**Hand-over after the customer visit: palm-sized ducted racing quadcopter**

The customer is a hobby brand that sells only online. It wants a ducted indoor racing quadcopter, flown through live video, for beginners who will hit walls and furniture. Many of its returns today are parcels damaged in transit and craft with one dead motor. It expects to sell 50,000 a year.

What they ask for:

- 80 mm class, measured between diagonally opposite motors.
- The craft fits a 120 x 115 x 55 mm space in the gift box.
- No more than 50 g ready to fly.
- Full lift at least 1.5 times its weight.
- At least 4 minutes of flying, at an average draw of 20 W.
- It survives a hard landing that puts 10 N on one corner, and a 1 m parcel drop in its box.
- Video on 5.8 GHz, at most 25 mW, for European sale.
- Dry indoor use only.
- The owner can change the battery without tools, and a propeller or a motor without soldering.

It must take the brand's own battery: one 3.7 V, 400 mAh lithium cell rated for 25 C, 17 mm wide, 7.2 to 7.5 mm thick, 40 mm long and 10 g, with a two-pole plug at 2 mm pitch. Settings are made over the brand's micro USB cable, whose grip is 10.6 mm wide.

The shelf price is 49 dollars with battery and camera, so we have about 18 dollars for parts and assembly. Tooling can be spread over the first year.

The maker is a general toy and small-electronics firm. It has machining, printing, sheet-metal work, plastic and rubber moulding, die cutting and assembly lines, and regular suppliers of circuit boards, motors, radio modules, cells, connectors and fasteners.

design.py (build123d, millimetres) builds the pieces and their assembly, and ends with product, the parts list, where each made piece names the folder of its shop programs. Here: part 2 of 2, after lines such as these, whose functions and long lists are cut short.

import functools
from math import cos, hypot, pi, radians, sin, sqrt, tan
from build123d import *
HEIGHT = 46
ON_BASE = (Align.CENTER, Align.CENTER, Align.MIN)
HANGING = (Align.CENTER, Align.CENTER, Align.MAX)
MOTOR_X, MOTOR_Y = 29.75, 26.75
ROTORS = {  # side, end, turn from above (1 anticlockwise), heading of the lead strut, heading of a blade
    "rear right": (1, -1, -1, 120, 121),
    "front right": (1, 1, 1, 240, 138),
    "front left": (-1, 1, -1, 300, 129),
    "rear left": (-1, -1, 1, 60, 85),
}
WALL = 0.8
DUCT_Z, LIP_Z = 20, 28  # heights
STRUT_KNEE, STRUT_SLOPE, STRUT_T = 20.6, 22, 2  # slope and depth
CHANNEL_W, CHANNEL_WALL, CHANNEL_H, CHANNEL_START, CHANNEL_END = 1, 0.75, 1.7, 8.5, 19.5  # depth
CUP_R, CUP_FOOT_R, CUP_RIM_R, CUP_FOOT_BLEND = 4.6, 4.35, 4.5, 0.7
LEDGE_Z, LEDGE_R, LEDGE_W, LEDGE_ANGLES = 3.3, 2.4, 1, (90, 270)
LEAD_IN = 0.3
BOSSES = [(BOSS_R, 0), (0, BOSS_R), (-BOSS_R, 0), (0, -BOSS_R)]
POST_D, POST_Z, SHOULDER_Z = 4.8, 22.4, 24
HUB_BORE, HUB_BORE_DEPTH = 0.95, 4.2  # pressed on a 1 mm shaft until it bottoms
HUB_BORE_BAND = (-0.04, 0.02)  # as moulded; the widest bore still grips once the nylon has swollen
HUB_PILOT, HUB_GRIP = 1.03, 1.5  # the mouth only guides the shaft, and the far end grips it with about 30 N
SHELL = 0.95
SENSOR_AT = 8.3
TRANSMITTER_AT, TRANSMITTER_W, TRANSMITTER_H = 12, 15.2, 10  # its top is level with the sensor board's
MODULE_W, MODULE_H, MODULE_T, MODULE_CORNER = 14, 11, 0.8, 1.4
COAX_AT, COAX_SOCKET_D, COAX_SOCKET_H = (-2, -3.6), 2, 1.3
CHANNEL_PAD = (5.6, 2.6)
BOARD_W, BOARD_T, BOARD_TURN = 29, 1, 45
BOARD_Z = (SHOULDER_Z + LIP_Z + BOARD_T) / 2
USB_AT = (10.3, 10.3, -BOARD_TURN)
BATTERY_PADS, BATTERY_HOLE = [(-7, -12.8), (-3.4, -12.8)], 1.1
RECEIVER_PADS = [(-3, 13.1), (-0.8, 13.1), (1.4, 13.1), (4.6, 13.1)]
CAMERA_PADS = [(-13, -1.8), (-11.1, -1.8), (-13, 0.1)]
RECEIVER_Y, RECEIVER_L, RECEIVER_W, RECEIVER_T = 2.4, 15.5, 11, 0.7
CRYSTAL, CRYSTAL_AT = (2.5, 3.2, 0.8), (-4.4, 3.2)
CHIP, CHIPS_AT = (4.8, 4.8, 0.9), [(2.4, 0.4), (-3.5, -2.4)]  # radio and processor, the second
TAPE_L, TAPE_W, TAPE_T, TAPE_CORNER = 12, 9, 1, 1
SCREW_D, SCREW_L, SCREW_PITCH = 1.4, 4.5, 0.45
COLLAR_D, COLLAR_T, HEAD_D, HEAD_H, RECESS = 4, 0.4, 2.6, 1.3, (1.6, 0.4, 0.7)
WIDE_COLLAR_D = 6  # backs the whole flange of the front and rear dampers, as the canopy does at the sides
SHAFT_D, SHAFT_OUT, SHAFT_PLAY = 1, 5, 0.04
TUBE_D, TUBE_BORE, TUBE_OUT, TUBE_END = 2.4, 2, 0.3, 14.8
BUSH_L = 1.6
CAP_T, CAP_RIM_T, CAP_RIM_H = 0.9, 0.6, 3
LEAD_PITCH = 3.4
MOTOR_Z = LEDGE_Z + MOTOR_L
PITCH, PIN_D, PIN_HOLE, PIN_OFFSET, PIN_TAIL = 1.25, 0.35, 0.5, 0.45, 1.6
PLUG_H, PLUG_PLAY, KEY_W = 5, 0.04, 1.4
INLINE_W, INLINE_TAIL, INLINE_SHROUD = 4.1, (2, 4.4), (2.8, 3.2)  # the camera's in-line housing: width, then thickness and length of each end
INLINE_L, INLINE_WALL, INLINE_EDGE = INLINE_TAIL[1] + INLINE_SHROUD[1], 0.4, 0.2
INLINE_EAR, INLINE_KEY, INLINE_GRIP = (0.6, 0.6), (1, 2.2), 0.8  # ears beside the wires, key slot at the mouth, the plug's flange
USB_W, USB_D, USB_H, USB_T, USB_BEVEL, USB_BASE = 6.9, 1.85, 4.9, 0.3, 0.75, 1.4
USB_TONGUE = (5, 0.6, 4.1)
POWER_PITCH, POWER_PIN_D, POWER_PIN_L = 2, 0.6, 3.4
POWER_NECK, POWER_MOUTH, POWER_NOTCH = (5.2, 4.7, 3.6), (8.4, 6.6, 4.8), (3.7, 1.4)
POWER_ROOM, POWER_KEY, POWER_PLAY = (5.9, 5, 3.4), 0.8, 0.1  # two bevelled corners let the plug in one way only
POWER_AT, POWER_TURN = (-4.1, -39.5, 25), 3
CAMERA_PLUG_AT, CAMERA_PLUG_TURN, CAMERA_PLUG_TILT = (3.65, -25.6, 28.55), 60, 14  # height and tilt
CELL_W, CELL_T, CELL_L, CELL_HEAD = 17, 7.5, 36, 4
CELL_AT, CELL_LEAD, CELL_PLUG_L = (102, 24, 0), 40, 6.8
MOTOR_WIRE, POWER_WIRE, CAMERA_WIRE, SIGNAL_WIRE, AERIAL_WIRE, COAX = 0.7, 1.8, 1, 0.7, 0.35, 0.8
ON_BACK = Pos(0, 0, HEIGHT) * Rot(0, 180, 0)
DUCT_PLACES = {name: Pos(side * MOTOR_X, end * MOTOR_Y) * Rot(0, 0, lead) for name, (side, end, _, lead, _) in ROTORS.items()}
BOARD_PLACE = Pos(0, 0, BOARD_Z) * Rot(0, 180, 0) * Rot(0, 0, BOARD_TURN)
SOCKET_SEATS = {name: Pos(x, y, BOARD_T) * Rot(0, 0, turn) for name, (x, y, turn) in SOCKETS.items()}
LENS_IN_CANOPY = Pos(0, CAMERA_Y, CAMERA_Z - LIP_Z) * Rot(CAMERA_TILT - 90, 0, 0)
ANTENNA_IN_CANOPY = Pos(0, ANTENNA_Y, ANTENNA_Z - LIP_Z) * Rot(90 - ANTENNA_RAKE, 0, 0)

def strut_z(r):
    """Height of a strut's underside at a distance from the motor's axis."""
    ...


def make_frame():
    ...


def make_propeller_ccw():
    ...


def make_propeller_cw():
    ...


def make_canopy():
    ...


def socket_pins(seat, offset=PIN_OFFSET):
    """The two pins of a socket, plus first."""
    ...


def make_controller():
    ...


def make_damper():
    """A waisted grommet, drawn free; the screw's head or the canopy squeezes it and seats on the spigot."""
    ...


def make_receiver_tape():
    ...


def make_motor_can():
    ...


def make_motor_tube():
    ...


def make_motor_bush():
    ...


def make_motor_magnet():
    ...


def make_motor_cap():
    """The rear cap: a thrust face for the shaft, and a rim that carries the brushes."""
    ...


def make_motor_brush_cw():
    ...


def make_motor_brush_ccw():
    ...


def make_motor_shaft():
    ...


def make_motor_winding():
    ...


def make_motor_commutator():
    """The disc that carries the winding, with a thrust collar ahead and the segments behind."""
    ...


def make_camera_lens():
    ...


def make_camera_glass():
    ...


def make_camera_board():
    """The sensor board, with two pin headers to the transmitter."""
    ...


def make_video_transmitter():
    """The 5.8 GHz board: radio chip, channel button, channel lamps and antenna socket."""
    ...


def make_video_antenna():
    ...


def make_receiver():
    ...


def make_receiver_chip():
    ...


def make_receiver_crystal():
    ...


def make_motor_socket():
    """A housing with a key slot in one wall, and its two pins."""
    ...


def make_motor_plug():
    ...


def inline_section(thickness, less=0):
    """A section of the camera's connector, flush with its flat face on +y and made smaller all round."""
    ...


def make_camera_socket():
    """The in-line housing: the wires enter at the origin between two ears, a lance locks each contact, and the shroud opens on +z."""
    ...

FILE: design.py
def make_camera_plug():
    """Drawn as it sits in the in-line housing, with a low key in the slot."""
    floor, play = INLINE_TAIL[1] + INLINE_WALL, PLUG_PLAY / 2
    with BuildPart() as plug:
        extrude(Pos(0, 0, floor) * inline_section(INLINE_SHROUD[0], INLINE_WALL + play), amount=INLINE_L - floor)
        chamfer(plug.edges().group_by(Axis.Z)[0], 0.15)
        extrude(Pos(0, 0, INLINE_L) * inline_section(INLINE_SHROUD[0], INLINE_EDGE), amount=INLINE_GRIP)
        with Locations((0, INLINE_TAIL[0] / 2 - INLINE_EDGE, INLINE_L)):
            Box(INLINE_KEY[0] - PLUG_PLAY, INLINE_WALL, INLINE_KEY[1] / 2, align=(Align.CENTER, Align.MAX, Align.MAX))
        with Locations(*socket_pins(Pos(0, 0, INLINE_L + INLINE_GRIP), 0)):
            CounterBoreHole(PIN_D / 2, CAMERA_WIRE / 2 + 0.05, PIN_TAIL)
    return plug.part


def usb_mouth(more):
    """The micro USB B mouth, grown all round."""
    with BuildSketch() as mouth:
        Rectangle(USB_W + 2 * more, USB_D + 2 * more)
        chamfer(mouth.vertices().group_by(Axis.Y)[-1], USB_BEVEL + more / 2)
        fillet(mouth.vertices(), 0.2 + more)
    return mouth.sketch


def make_usb_shell():
    with BuildPart() as shell:
        extrude(usb_mouth(USB_T), amount=USB_H)
        with Locations((0, 0, USB_H)):
            Box(USB_W - 2 * USB_BEVEL, USB_D + 4 * USB_T, USB_T, align=HANGING)  # lead-in lips
            with Locations((0, -USB_T)):
                Box(USB_W + 4 * USB_T, USB_D / 2, USB_T, align=HANGING)
        extrude(usb_mouth(0), amount=USB_H, mode=Mode.SUBTRACT)
    return shell.part


def make_usb_tongue():
    with BuildPart() as tongue:
        extrude(usb_mouth(0), amount=USB_BASE)
        with Locations((0, -USB_T)):
            Box(*USB_TONGUE, align=ON_BASE)
    return tongue.part


def power_section(play):
    """The battery plug's keyed section."""
    with BuildSketch(Plane.XZ) as section:
        Rectangle(POWER_ROOM[0] - play, POWER_ROOM[2] - play)
        chamfer(section.vertices().group_by(Axis.Y)[-1], POWER_KEY)
    return section.sketch


def make_power_socket():
    """The two-pole 2 mm connector on the craft's lead; the wires enter at the origin, the mouth is on -y."""
    behind, length = (Align.CENTER, Align.MAX, Align.CENTER), POWER_NECK[1] + POWER_MOUTH[1]
    with BuildPart() as socket:
        Box(*POWER_NECK, align=behind)
        with Locations((0, -POWER_NECK[1])):
            Box(*POWER_MOUTH, align=behind)
        chamfer(socket.edges().filter_by(Axis.Y), LEAD_IN)
        extrude(Pos(0, POWER_ROOM[1] - length) * power_section(0), amount=POWER_ROOM[1], mode=Mode.SUBTRACT)
        with Locations((0, POWER_NOTCH[1] - length)):
            Box(*POWER_NOTCH, POWER_MOUTH[2], align=behind, mode=Mode.SUBTRACT)
        with BuildSketch(Plane.XZ.offset(length - POWER_ROOM[1])):
            with GridLocations(POWER_PITCH, 0, 2, 1):
                Circle(POWER_PIN_D / 2)
        extrude(amount=POWER_PIN_L)
        with BuildSketch(Plane.XZ):
            with GridLocations(POWER_PITCH, 0, 2, 1):
                Circle(POWER_WIRE / 2 + 0.03)
        extrude(amount=POWER_PIN_L, mode=Mode.SUBTRACT)
    return socket.part


def make_battery_plug():
    with BuildPart() as plug:
        extrude(power_section(POWER_PLAY), amount=CELL_PLUG_L)
        for bore, depth in ((POWER_PIN_D, CELL_PLUG_L), (POWER_WIRE + 0.06, PIN_TAIL)):
            with BuildSketch(Plane.XZ):
                with GridLocations(POWER_PITCH, 0, 2, 1):
                    Circle(bore / 2)
            extrude(amount=depth, mode=Mode.SUBTRACT)
    return plug.part


def make_battery():
    with BuildPart() as cell:
        Box(CELL_W, CELL_L, CELL_T, align=ON_BASE)
        fillet(cell.edges().filter_by(Axis.Y), CELL_T / 4)
        fillet(cell.faces().sort_by(Axis.Y)[-1].edges(), CELL_T / 8)
        with Locations((0, -(CELL_L + CELL_HEAD) / 2, CELL_T / 2)):
            Box(CELL_W - 2, CELL_HEAD, CELL_T - 2.5)  # the tabs and their guard board, under tape
        fillet(cell.faces().sort_by(Axis.Y)[0].edges(), CELL_T / 8)
    return cell.part


def tapping_screw(collar_d):
    with BuildPart() as screw:
        Cylinder(HEAD_D / 2, HEAD_H, align=ON_BASE)
        fillet(screw.edges().group_by(Axis.Z)[-1], COLLAR_T)
        Cylinder(collar_d / 2, COLLAR_T, align=ON_BASE)
        Cylinder(SCREW_D / 2, SCREW_L, align=HANGING)
        chamfer(screw.edges().group_by(Axis.Z)[0], LEAD_IN)
        with Locations((0, 0, HEAD_H)):
            with PolarLocations(0, 2, 0, 180):
                Box(*RECESS, align=HANGING, mode=Mode.SUBTRACT)
    return screw.part


def make_screw():
    return tapping_screw(COLLAR_D)


def make_damper_screw():
    return tapping_screw(WIDE_COLLAR_D)


# ---------------------------------------------------------------- wiring

UP, DOWN, BACK = (0, 0, 1), (0, 0, -1), (0, -1, 0)
CRAFT = Location()
MOTOR_PLACES = {name: place * Pos(0, 0, MOTOR_Z) for name, place in DUCT_PLACES.items()}
CANOPY_PLACE = Pos(0, 0, LIP_Z)
LENS_PLACE, ANTENNA_PLACE = CANOPY_PLACE * LENS_IN_CANOPY, CANOPY_PLACE * ANTENNA_IN_CANOPY
TAPE_PLACE = Pos(0, RECEIVER_Y, BOARD_Z - BOARD_T) * Rot(0, 180, 0)
RECEIVER_PLACE = TAPE_PLACE * Pos(0, 0, TAPE_T)
USB_PLACE = BOARD_PLACE * Pos(*USB_AT[:2], BOARD_T) * Rot(0, 0, USB_AT[2])
POWER_PLACE = Pos(POWER_AT) * Rot(0, 0, POWER_TURN)
CAMERA_PLUG_PLACE = Pos(CAMERA_PLUG_AT) * Rot(0, 0, CAMERA_PLUG_TURN) * Rot(CAMERA_PLUG_TILT - 90, 0, 0)
CELL_PLACE = Pos(CELL_AT)
CELL_PLUG_PLACE = CELL_PLACE * Pos(0, -CELL_L / 2 - CELL_HEAD - CELL_LEAD, (POWER_ROOM[2] - POWER_PLAY) / 2)


def spot(place, point):
    return tuple((place * Pos(point)).position)


def heading(place, way):
    return tuple((Vector(spot(place, way)) - place.position).normalized())


def wire(d, colour, *stations, base=ON_BACK):
    """A cable through (place, point, direction) stations."""
    return {"d": d, "finish": colour,
            "through": [["craft", spot(base * place, point), heading(base * place, way)] for place, point, way in stations]}


def motor_lead(name, pole, colour):
    """Pole 0, the plus, lies deep in the strut's channel, pole 1 on top of it. The two hands of motor have it on opposite brushes."""
    side, end, turn, *_ = ROTORS[name]
    duct_place, seat = DUCT_PLACES[name], BOARD_PLACE * SOCKET_SEATS[name]
    across, under = turn * (1 - 2 * pole), (0.6 + 1.1 * pole) * MOTOR_WIRE
    slope = (1, 0, tan(radians(STRUT_SLOPE)))
    x, y, z = spot(seat, socket_pins(Pos(0, 0, PLUG_H))[pole])
    bend, out = 3.3 * MOTOR_WIRE, Vector(side * 16.2 - x, end * 6.6 - y).normalized()
    return wire(MOTOR_WIRE, colour,
                (duct_place, (0, across * LEAD_PITCH / 2, LEDGE_Z + CAP_T / 2), DOWN),
                (duct_place, (2.4, across * 1.1, WALL + 0.6 * MOTOR_WIRE), (1, -across * 0.25, 0)),
                (duct_place, (CUP_R + 0.1, across * 0.5, 3.7), UP),
                (duct_place, (CUP_R + 0.1, across * 0.4, 10.8 - under), UP),
                (duct_place, (CHANNEL_START - 0.5, 0, strut_z(CHANNEL_START - 0.5) - under), slope),
                (duct_place, (CHANNEL_END, 0, strut_z(CHANNEL_END) - under), slope),
                (CRAFT, (side * 17.7, end * 7.4, DUCT_Z - under - 0.3 - 0.1 * pole), (-side, -end * 0.6, -0.2 - 0.15 * pole)),
                (CRAFT, Vector(x, y, z - bend - pole * MOTOR_WIRE) + out * bend, -out),
                (CRAFT, (x, y, z), UP),
                (CRAFT, (x, y, z + PIN_TAIL - 0.1), UP))


def power_pole(pole):
    """Where plus (0) and minus (1) lie across the power socket. The battery's plug faces it, so there they lie the other way round."""
    return (0.5 - pole) * POWER_PITCH


def power_lead(pole, colour, *way):
    pad = (*BATTERY_PADS[pole], -POWER_WIRE / 2)
    return wire(POWER_WIRE, colour, (BOARD_PLACE, pad, (-1, -1, 0)), *[(CRAFT, point, towards) for point, towards in way],
                (POWER_PLACE, (power_pole(pole), 0, 0), BACK), (POWER_PLACE, (power_pole(pole), 1 - POWER_PIN_L, 0), BACK))


def camera_pin(pole, z):
    """Plus lies on the side toward the nose."""
    return socket_pins(Pos(0, 0, z), 0)[1 - pole]


def camera_feed(pole, colour, *way):
    """From the controller's pads to the connector in the tail."""
    return wire(CAMERA_WIRE, colour, (BOARD_PLACE, (*CAMERA_PADS[pole], 0), DOWN), *[(CRAFT, point, towards) for point, towards in way],
                (CAMERA_PLUG_PLACE, camera_pin(pole, 0), UP), (CAMERA_PLUG_PLACE, camera_pin(pole, PIN_TAIL - 0.1), UP))


def camera_lead(pole, colour):
    """From the connector in the tail, past the antenna's trough and over the controller, to the camera's corner."""
    mouth = INLINE_L + INLINE_GRIP
    return wire(CAMERA_WIRE, colour,
                (CAMERA_PLUG_PLACE, camera_pin(pole, mouth - PIN_TAIL + 0.1), UP), (CAMERA_PLUG_PLACE, camera_pin(pole, mouth), UP),
                (CRAFT, (-4.5 - 1.1 * pole, -16.5, 31.6), (-0.1, 1, 0.3)),
                (CRAFT, (-4 - 1.1 * pole, -10, 34), (0.2, 1, 0.2)),
                (CRAFT, (1.6 - 1.5 * pole, -2, 34), (0.6, 1, -0.1)),
                (CRAFT, (8.2 - 1.1 * pole, 10.5, 28.3), (0.05, 1, -0.05)),
                (LENS_PLACE, (MODULE_W / 2 - 0.6 - 1.1 * pole, MODULE_H / 2, -SENSOR_AT - MODULE_T / 2), (-0.4, -0.6, 0.7)))


def receiver_lead(pole, colour):
    """From the receiver's edge to the row of pads on the controller."""
    return wire(SIGNAL_WIRE, colour,
                (RECEIVER_PLACE, (1 - RECEIVER_L / 2, 1.3 * pole - 0.4, RECEIVER_T + SIGNAL_WIRE / 2), (-1, 0.1, 0)),
                (CRAFT, (10.9 - 0.8 * pole, 4.4 + 1.3 * pole, 23.6), (0.6 - 0.25 * pole, 1, 0.2)),
                (BOARD_PLACE, (*RECEIVER_PADS[pole], BOARD_T + SIGNAL_WIRE / 2), (1, 0.8 - 0.4 * pole, -0.9)))


def cell_lead(pole, colour):
    start = (-2 * power_pole(pole), -CELL_L / 2 - CELL_HEAD, CELL_T / 2)
    return wire(POWER_WIRE, colour, (CELL_PLACE, start, BACK), (CELL_PLUG_PLACE, (-power_pole(pole), 0.1 - PIN_TAIL, 0), BACK), base=CRAFT)


if __name__ == "__main__":
    propellers = {1: make_propeller_ccw(), -1: make_propeller_cw()}
    can, tube, bush, magnet = make_motor_can(), make_motor_tube(), make_motor_bush(), make_motor_magnet()
    cap, brush_cw, brush_ccw = make_motor_cap(), make_motor_brush_cw(), make_motor_brush_ccw()
    shaft, winding, commutator = make_motor_shaft(), make_motor_winding(), make_motor_commutator()
    damper, screw, damper_screw = make_damper(), make_screw(), make_damper_screw()
    socket, plug, chip = make_motor_socket(), make_motor_plug(), make_receiver_chip()

    cw, ccw = ([ON_BACK * place for name, place in MOTOR_PLACES.items() if ROTORS[name][2] == turn] for turn in (-1, 1))
    bush_zs = (TUBE_OUT, BUSH_L - TUBE_END)
    seats = [ON_BACK * BOARD_PLACE * seat for seat in SOCKET_SEATS.values()]
    hubs = [(turn, ON_BACK * Pos(side * MOTOR_X, end * MOTOR_Y, MOTOR_Z + SHAFT_OUT - HUB_BORE_DEPTH) * Rot(0, 0, blade)) for side, end, turn, _, blade in ROTORS.values()]

    assembly = Compound(children=[
        ON_BACK * make_frame(),  # Frame-1
        ON_BACK * CANOPY_PLACE * make_canopy(),  # Canopy-1
        *[hub * propellers[turn] for turn, hub in hubs if turn < 0],  # Propeller CW
        *[hub * propellers[turn] for turn, hub in hubs if turn > 0],  # Propeller CCW
        *[motor * can for motor in cw],  # Motor can CW
        *[motor * tube for motor in cw],  # Motor tube CW
        *[motor * Pos(0, 0, z) * bush for motor in cw for z in bush_zs],  # Motor bush CW
        *[motor * magnet for motor in cw],  # Motor magnet CW
        *[motor * cap for motor in cw],  # Motor cap CW
        *[motor * Rot(0, 0, turn) * brush_cw for motor in cw for turn in (0, 180)],  # Motor brush CW
        *[motor * shaft for motor in cw],  # Motor shaft CW
        *[motor * winding for motor in cw],  # Motor winding CW
        *[motor * commutator for motor in cw],  # Motor commutator CW
        *[motor * can for motor in ccw],  # Motor can CCW
        *[motor * tube for motor in ccw],  # Motor tube CCW
        *[motor * Pos(0, 0, z) * bush for motor in ccw for z in bush_zs],  # Motor bush CCW
        *[motor * magnet for motor in ccw],  # Motor magnet CCW
        *[motor * cap for motor in ccw],  # Motor cap CCW
        *[motor * Rot(0, 0, turn) * brush_ccw for motor in ccw for turn in (0, 180)],  # Motor brush CCW
        *[motor * shaft for motor in ccw],  # Motor shaft CCW
        *[motor * winding for motor in ccw],  # Motor winding CCW
        *[motor * commutator for motor in ccw],  # Motor commutator CCW
        ON_BACK * BOARD_PLACE * make_controller(),  # Flight controller-1
        *[seat * socket for seat in seats],  # Motor socket
        *[seat * plug for seat in seats],  # Motor plug
        ON_BACK * USB_PLACE * make_usb_shell(),  # USB shell-1
        ON_BACK * USB_PLACE * make_usb_tongue(),  # USB tongue-1
        ON_BACK * TAPE_PLACE * make_receiver_tape(),  # Receiver tape-1
        ON_BACK * RECEIVER_PLACE * make_receiver(),  # Receiver-1
        *[ON_BACK * RECEIVER_PLACE * Pos(x, y, RECEIVER_T) * chip for x, y in CHIPS_AT],  # Receiver chip
        ON_BACK * RECEIVER_PLACE * Pos(*CRYSTAL_AT, RECEIVER_T) * make_receiver_crystal(),  # Receiver crystal-1
        *[ON_BACK * Pos(x, y, (SHOULDER_Z + LIP_Z) / 2) * damper for x, y in BOSSES],  # Damper
        *[ON_BACK * Pos(x, y, LIP_Z + SHELL) * screw for x, y in BOSSES if x],  # Screw
        *[ON_BACK * Pos(x, y, LIP_Z) * damper_screw for x, y in BOSSES if y],  # Damper screw
        ON_BACK * LENS_PLACE * make_camera_lens(),  # Camera lens-1
        ON_BACK * LENS_PLACE * make_camera_glass(),  # Camera glass-1
        ON_BACK * LENS_PLACE * make_camera_board(),  # Camera board-1
        ON_BACK * LENS_PLACE * make_video_transmitter(),  # Video transmitter-1
        ON_BACK * ANTENNA_PLACE * make_video_antenna(),  # Video antenna-1
        ON_BACK * CAMERA_PLUG_PLACE * make_camera_socket(),  # Camera socket-1
        ON_BACK * CAMERA_PLUG_PLACE * make_camera_plug(),  # Camera plug-1
        ON_BACK * POWER_PLACE * make_power_socket(),  # Power socket-1
        CELL_PLACE * make_battery(),  # Battery-1
        CELL_PLUG_PLACE * make_battery_plug(),  # Battery plug-1
    ])

    MOTORS = {"CW": "coreless motor 7 x 20, clockwise, red and blue leads, shaft 1, 3.7 V, 1.4 A, 48000 rpm",
              "CCW": "coreless motor 7 x 20, anticlockwise, white and black leads, shaft 1, 3.7 V, 1.4 A, 48000 rpm"}
    MOTOR_PARTS = {  # material, finish, grams
        "can": ("steel, nickel plated", "nickel", 1.05),
        "tube": ("steel", "steel", 0.16),
        "bush": ("sintered bronze", "bronze", 0.025),
        "magnet": ("neodymium magnet", "nickel", 1.4),
        "cap": ("PA6", "white plastic", 0.06),
        "brush": ("phosphor bronze", "bronze", 0.002),
        "shaft": ("stainless steel 420, hardened", "steel", 0.15),
        "winding": ("copper", "copper", 0.5),
        "commutator": ("PA6 with copper segments", "brass", 0.04),
    }
    CAMERA = "FPV camera 0.3 MP with 5.8 GHz 25 mW video transmitter, 5 V 0.2 A"
    RECEIVER = "2.4 GHz micro receiver module, serial output, 2.7 to 3.6 V, 30 mA"
    USB = "micro USB B socket, upright"
    SCREW = {"material": "steel", "finish": "blackened steel",
             "threads": [{"male": True, "d": SCREW_D, "pitch": -SCREW_PITCH, "from": [0, 0, 0], "to": [0, 0, -SCREW_L]}]}
    numbers = dict(zip(ROTORS, (1, 2, 3, 4)))

    def copies(piece, rotor, each=1):
        """The copies of a piece that belong to a rotor, in that rotor's hand."""
        hand, before = "CCW" if ROTORS[rotor][2] > 0 else "CW", (numbers[rotor] - 1) // 2 * each
        return [f"{piece} {hand}-{before + k + 1}" for k in range(each)]

    propeller_of, can_of, shaft_of = ({name: copies(piece, name)[0] for name in ROTORS} for piece in ("Propeller", "Motor can", "Motor shaft"))
    armature = {name: [copy for part in ("shaft", "winding", "commutator") for copy in copies(f"Motor {part}", name)] for name in ROTORS}
    stator = {name: [copy for part, each in (("can", 1), ("tube", 1), ("magnet", 1), ("cap", 1), ("bush", 2), ("brush", 2))
                     for copy in copies(f"Motor {part}", name, each)] for name in ROTORS}
    camera = ["Camera lens-1", "Camera glass-1", "Camera board-1", "Video transmitter-1"]
    top_side, underside = heading(ON_BACK, UP), heading(ON_BACK, DOWN)
    lens_axis = Vector(heading(ON_BACK * LENS_PLACE, UP))

    def throttle(rear_right, front_right, front_left, rear_left):
        """Turns that each rotor has made, each its own way round."""
        turns = (rear_right, front_right, front_left, rear_left)
        return {name: 360 * n * ROTORS[name][2] for name, n in zip(ROTORS, turns)}

    product = {
        "name": "Ducted 80 mm FPV racing quadcopter",
        "yearly": 50000,
        "pieces": {
            "Frame": {"folder": "frame", "material": "PP", "finish": "#e6e7ea plastic"},  # impact copolymer, which is milky and translucent
            "Canopy": {"folder": "canopy", "material": "ABS", "finish": "#2aa8e8 plastic"},
            # nylon fills the thin blades and bends in a crash
            "Propeller CW": {"folder": "propeller_cw", "material": "PA6", "finish": "#f8f8f5 plastic"},
            "Propeller CCW": {"folder": "propeller_ccw", "material": "PA6", "finish": "#f8f8f5 plastic"},
            "Flight controller": {"folder": "controller", "material": "FR4", "finish": "black plastic"},
            "Damper": {"folder": "damper", "material": "silicone", "finish": "black rubber"},
            "Receiver tape": {"folder": "receiver_tape", "material": "foam", "finish": "black foam"},  # acrylic foam with adhesive on both faces
            **{f"Motor {part} {hand}": {"bought": motor, "material": material, "finish": finish, "grams": grams}
               for hand, motor in MOTORS.items() for part, (material, finish, grams) in MOTOR_PARTS.items()},
            "Motor socket": {"bought": "upright board socket, 2 poles, 1.25 mm pitch, 2 A", "material": "PA6", "finish": "white plastic", "grams": 0.05},
            "Motor plug": {"bought": "keyed plug, 2 poles, 1.25 mm pitch, 2 A", "material": "PA6", "finish": "white plastic", "grams": 0.04},
            "USB shell": {"bought": USB, "material": "steel, nickel plated", "finish": "nickel", "grams": 0.2},
            "USB tongue": {"bought": USB, "material": "PA6", "finish": "black plastic", "grams": 0.04},
            "Receiver": {"bought": RECEIVER, "material": "FR4", "finish": "#2c6b96 plastic", "grams": 0.35},
            "Receiver chip": {"bought": RECEIVER, "material": "epoxy", "finish": "black plastic", "grams": 0.05},
            "Receiver crystal": {"bought": RECEIVER, "material": "quartz in a steel lid", "finish": "nickel", "grams": 0.03},
            "Screw": {"bought": "washer-head tapping screw 1.4 x 4.5, collar 4, cross recess", "grams": 0.1, **SCREW},
            "Damper screw": {"bought": "washer-head tapping screw 1.4 x 4.5, collar 6, cross recess", "grams": 0.15, **SCREW},
            "Camera lens": {"bought": CAMERA, "material": "ABS", "finish": "black plastic", "grams": 1.2},
            "Camera glass": {"bought": CAMERA, "material": "glass", "finish": "clear", "grams": 0.02},
            "Camera board": {"bought": CAMERA, "material": "FR4", "finish": "#4a4a30 plastic", "grams": 0.7},
            "Video transmitter": {"bought": CAMERA, "material": "FR4", "finish": "black plastic", "grams": 1},
            "Video antenna": {"bought": "5.8 GHz sleeve dipole antenna with coaxial lead and plug", "material": "brass in a PVC sleeve", "finish": "black plastic", "grams": 0.4},
            "Camera socket": {"bought": "in-line socket, 2 poles, 1.25 mm pitch, 1 A", "material": "PA6", "finish": "white plastic", "grams": 0.06},
            "Camera plug": {"bought": "keyed in-line plug, 2 poles, 1.25 mm pitch, 1 A", "material": "PA6", "finish": "white plastic", "grams": 0.04},
            "Power socket": {"bought": "in-line battery socket, 2 poles, 2 mm pitch, solid pins, 8 A", "material": "PA6", "finish": "white plastic", "grams": 0.3},
            "Battery": {"bought": "lithium polymer pouch cell 751740, 3.7 V, 400 mAh, 25 C, with protection board", "material": "foil pouch, lithium polymer", "finish": "silver foil", "grams": 9.8},
            "Battery plug": {"bought": "keyed battery plug, 2 poles, 2 mm pitch, 8 A", "material": "PA6", "finish": "white plastic", "grams": 0.2},
        },
        "tolerances": {f"Propeller {hand}": {"features": [{"at": [HUB_BORE / 2, 0, HUB_BORE_DEPTH - HUB_GRIP / 2], "size": HUB_BORE_BAND}]}
                       for hand in MOTORS},
        "bodies": {"craft": ["Frame-1"], **{f"{name} rotor": [propeller_of[name], *armature[name]] for name in ROTORS}},

        "joins": [
            *[[can_of[name], "Frame-1", "press"] for name in ROTORS],
            *[[propeller_of[name], shaft_of[name], "press"] for name in ROTORS],
            *[[f"Motor socket-{n}", "Flight controller-1", "solder"] for n in numbers.values()],
            *[[f"Motor plug-{n}", f"Motor socket-{n}", "press"] for n in numbers.values()],  # held by its contacts and friction lock
            ["USB shell-1", "Flight controller-1", "solder"],
            ["Receiver tape-1", "Flight controller-1", "glue"],
            ["Receiver-1", "Receiver tape-1", "glue"],
            ["Video transmitter-1", "Canopy-1", "snap"],  # two ledges carry the board, and two barbs behind it keep the lens's shoulder against the nose
            ["Camera lens-1", "Canopy-1", "glue"],  # a bead of neutral-cure silicone takes up the play, so that the video doesn't shake
            ["Video antenna-1", "Canopy-1", "glue"],
            ["Camera plug-1", "Camera socket-1", "press"],  # held by its contacts and friction lock
        ],
        "joints": [{"name": name, "type": "hinge", "on": "craft", "moves": f"{name} rotor", "at": spot(ON_BACK * place, (0, 0, 0)), "axis": top_side}
                   for name, place in MOTOR_PLACES.items()],
        # 0.73 mN m an ampere: 0.9 A in the hover, 1.4 A rated, 5.5 A at stall; 48000 rpm without load
        # with its propeller about 26500 rpm and 21 gf at the controller's limit of 1.8 A; the peak is the inrush as it starts
        "drives": [{"joint": name, "by": [can_of[name], shaft_of[name]], "rated": 0.001, "peak": 0.004, "speed": 48000 * 6, "brake": False}
                   for name in ROTORS],
        "balances": True,
        "beside": ["Battery-1", "Battery plug-1"],  # for flight it slides into the cage from behind and plugs into the power socket
        # Supply rails
        #   VBAT  3.7 V, 5.5 A mean, 7.7 A at full throttle: battery (10 A), power socket (8 A), 20 AWG lead, J5; the plug is the only
        #         switch, and the cell's protection board trips on a short
        #   +5V   0.2 A: step-up converter U3; to the camera and transmitter by J7 and the connector in the tail; J7.3 sets the channel
        #   VSYS  0.1 A: the cell through Q5, or USB through D6, which shuts Q5; to U4
        #   +3V0  0.1 A: regulator U4, which holds until the loaded cell is down to 3.1 V; processor U1 (works from 2 V),
        #         inertial sensor U2 (2.4 V), and the receiver (2.7 V) by J8
        # USB only sets up the controller, through the TVS array U5; the battery is charged off the craft
        # Motors 1 to 4: MOSFETs Q1 to Q4 (15 A on the board's copper) with flyback diodes, shunts R17 to R20, sockets J1 to J4 (2 A),
        #   two wires along each lead strut; plus is red on the clockwise motors 1 and 3, and white on the anticlockwise 2 and 4
        # U1 reads each shunt in every pulse: it holds a motor to 1.8 A after 20 ms of inrush, and to 1.4 A over any 10 s,
        #   and disarms when one stays at the limit on a short pulse, as a jammed propeller makes it
        # No brakes or encoders; the radio disarms the motors, and gate pull-downs keep them off at start-up
        # Wires are drawn to their pads; the bared ends that are soldered into the holes are left out
        "cables": [
            *[motor_lead(name, pole, f"{colour} plastic") for name in ROTORS
              for pole, colour in enumerate(("white", "black") if ROTORS[name][2] > 0 else ("#c02838", "#2a5a96"))],
            power_lead(0, "#e8452c rubber", ((-4.05, -19.4, 27), (0.05, -1, -0.15)), ((-2.4, -23.8, 26), (0.5, -1, -0.15)), ((-0.7, -29, 25.1), (0, -1, -0.1)),
                       ((-1.9, -34.3, 25), (-0.3, -1, 0))),
            power_lead(1, "black rubber", ((-5.75, -19.7, 27.2), (0.1, -1, -0.1)), ((-4.7, -24, 26.6), (0.15, -1, -0.15)), ((-4.5, -31, 25), BACK)),
            camera_feed(0, "red plastic", ((6.2, -11.6, 29.6), (-0.5, -1, 0)), ((4.7, -17.6, 27.8), (0, -1, -0.5)), ((4.7, -23.9, 26.1), (0.1, -1, -0.1)),
                        ((5.45, -25.8, 26.9), (-0.1, -0.1, 1))),
            camera_feed(1, "black plastic", ((4.4, -12.4, 29.4), (-0.3, -1, -0.3)), ((3.6, -17.6, 27.3), (0, -1, -0.4)), ((3.7, -23.8, 25.6), (0.1, -1, 0)),
                        ((4.5, -26.8, 26.6), (0.1, -0.4, 1))),
            camera_lead(0, "red plastic"), camera_lead(1, "black plastic"),
            wire(CAMERA_WIRE, "yellow plastic", (BOARD_PLACE, (*CAMERA_PADS[2], 0), DOWN),  # sets the channel; its slack lies in a loop behind the controller
                 (CRAFT, (7.9, -12.2, 28.9), (-0.3, -1, 0)), (CRAFT, (5.6, -16, 30), (-1, 0, 0.6)), (CRAFT, (3.8, -12.5, 32.6), (0, 1, 0.3)),
                 (CRAFT, (8.6, 1, 31.4), (0.4, 1, -0.1)), (CRAFT, (9.4, 6.4, 31), (-0.5, 1, 0)),
                 (LENS_PLACE, (*CHANNEL_PAD, -TRANSMITTER_AT - MODULE_T), (-0.5, 0, 1))),
            wire(COAX, "black plastic", (LENS_PLACE, (*COAX_AT, -TRANSMITTER_AT - MODULE_T - COAX_SOCKET_H), DOWN),
                 (CRAFT, (-4.2, 0, 34), (0, -1, -0.9)), (CRAFT, (-0.6, -9, 30.1), (0.3, -1, 0)), (ANTENNA_PLACE, (0, 0, 0), UP)),
            *[receiver_lead(pole, f"{colour} plastic") for pole, colour in enumerate(("black", "#e8452c", "white"))],
            wire(AERIAL_WIRE, "copper",  # the receiver's enamelled aerial, a quarter wave at 2.4 GHz
                 (RECEIVER_PLACE, (-2.2, 4.8, RECEIVER_T + AERIAL_WIRE / 2), (1, 0, 0)),
                 (RECEIVER_PLACE, (RECEIVER_L / 2 - 0.8, 3.4, RECEIVER_T + AERIAL_WIRE / 2), (0.8, -1, 0)), (CRAFT, (-10.2, 0.6, 23.4), (-0.4, -1, -0.1)),
                 (CRAFT, (-11.2, -5, 20.2), (-0.1, -1, -0.6)), (CRAFT, (-13.7, -12, 17.4), (-0.6, -1, -0.3))),
            cell_lead(0, "#e8452c rubber"), cell_lead(1, "black rubber"),
        ],
        "order": [
            # the canopy lies on its back and takes the camera and the antenna; the airframe is built aside and lowered onto it
            {"put": ["Canopy-1"]},
            {"put": camera, "path": [tuple(lens_axis * -4), tuple(Vector(underside) * 20)]},
            {"put": ["Video antenna-1"], "from": heading(ON_BACK * ANTENNA_PLACE, UP), "travel": 28},
            {"group": "controller", "steps": [
                {"put": ["Flight controller-1"]},
                {"put": [f"Motor socket-{n}" for n in numbers.values()], "from": underside, "travel": 10},
                {"put": ["USB shell-1", "USB tongue-1"], "from": underside, "travel": 10},
                {"put": ["Receiver tape-1"], "from": underside, "travel": 10},
                {"put": ["Receiver-1", "Receiver chip-1", "Receiver chip-2", "Receiver crystal-1"], "from": underside, "travel": 10},
                *[{"put": [f"Damper-{n}"], "from": heading(ON_BACK, (x, y, 0)), "travel": 10} for n, (x, y) in enumerate(BOSSES, 1)],
            ]},
            # the camera's 45 mm leads let the canopy lie beside the airframe while the channel wire is soldered and the halves are plugged and laid in the tail
            {"group": "camera connector", "steps": [
                {"put": ["Camera socket-1"]},
                {"put": ["Camera plug-1"], "from": heading(ON_BACK * CAMERA_PLUG_PLACE, UP), "travel": 6},
            ]},
            {"group": "airframe", "steps": [
                {"put": ["Frame-1"]},
                # each motor's plug goes ahead of it on its lead, down the cup and out of the slit
                *[{"put": stator[name] + armature[name], "from": top_side, "travel": 30} for name in ROTORS],
                {"put": ["@controller"], "from": top_side, "travel": 20},
                {"put": ["Damper screw-1", "Damper screw-2"], "from": top_side, "travel": 10},
                {"put": [f"Motor plug-{n}" for n in numbers.values()], "from": underside, "travel": 25},
                {"put": ["Power socket-1"], "from": BACK, "travel": 15},  # comes with the controller, on its soldered lead
                {"put": ["@camera connector"], "from": top_side, "travel": 10},
            ]},
            {"put": ["@airframe"], "from": underside, "travel": 20},
            {"put": ["Screw-1", "Screw-2"], "from": top_side, "travel": 22},
            {"put": list(propeller_of.values()), "from": top_side, "travel": 25},
            {"put": ["Battery-1"], "from": UP, "travel": 10},
            {"put": ["Battery plug-1"], "from": UP, "travel": 10},  # comes with the battery, on its lead
        ],
        "show": [
            {"move": throttle(1, 1, 1, 1), "seconds": 1.2},  # armed, idling
            {"move": throttle(6, 6, 6, 6), "seconds": 1.8, "steady": True},  # climb
            {"move": throttle(10, 8, 8, 10), "seconds": 1.2, "steady": True},  # pitch forward
            {"move": throttle(12, 12, 10, 14), "seconds": 1.2, "steady": True},  # yaw
            {"move": throttle(14, 14, 12, 16), "seconds": 0.8, "steady": True},  # hover
        ],
        "spec": {"grams": 33, "size": [107, 100, HEIGHT], "volts": 3.7, "watts": 20, "run_hours": 0.07,  # 43 g with its battery
                 "loads": [{"on": copy, "newtons": 0.25, "way": top_side} for copy in propeller_of.values()]
                 + [{"on": copy, "newtons": 10, "way": top_side} for copy in can_of.values()]},  # full thrust, and a hard landing on one cup
    }
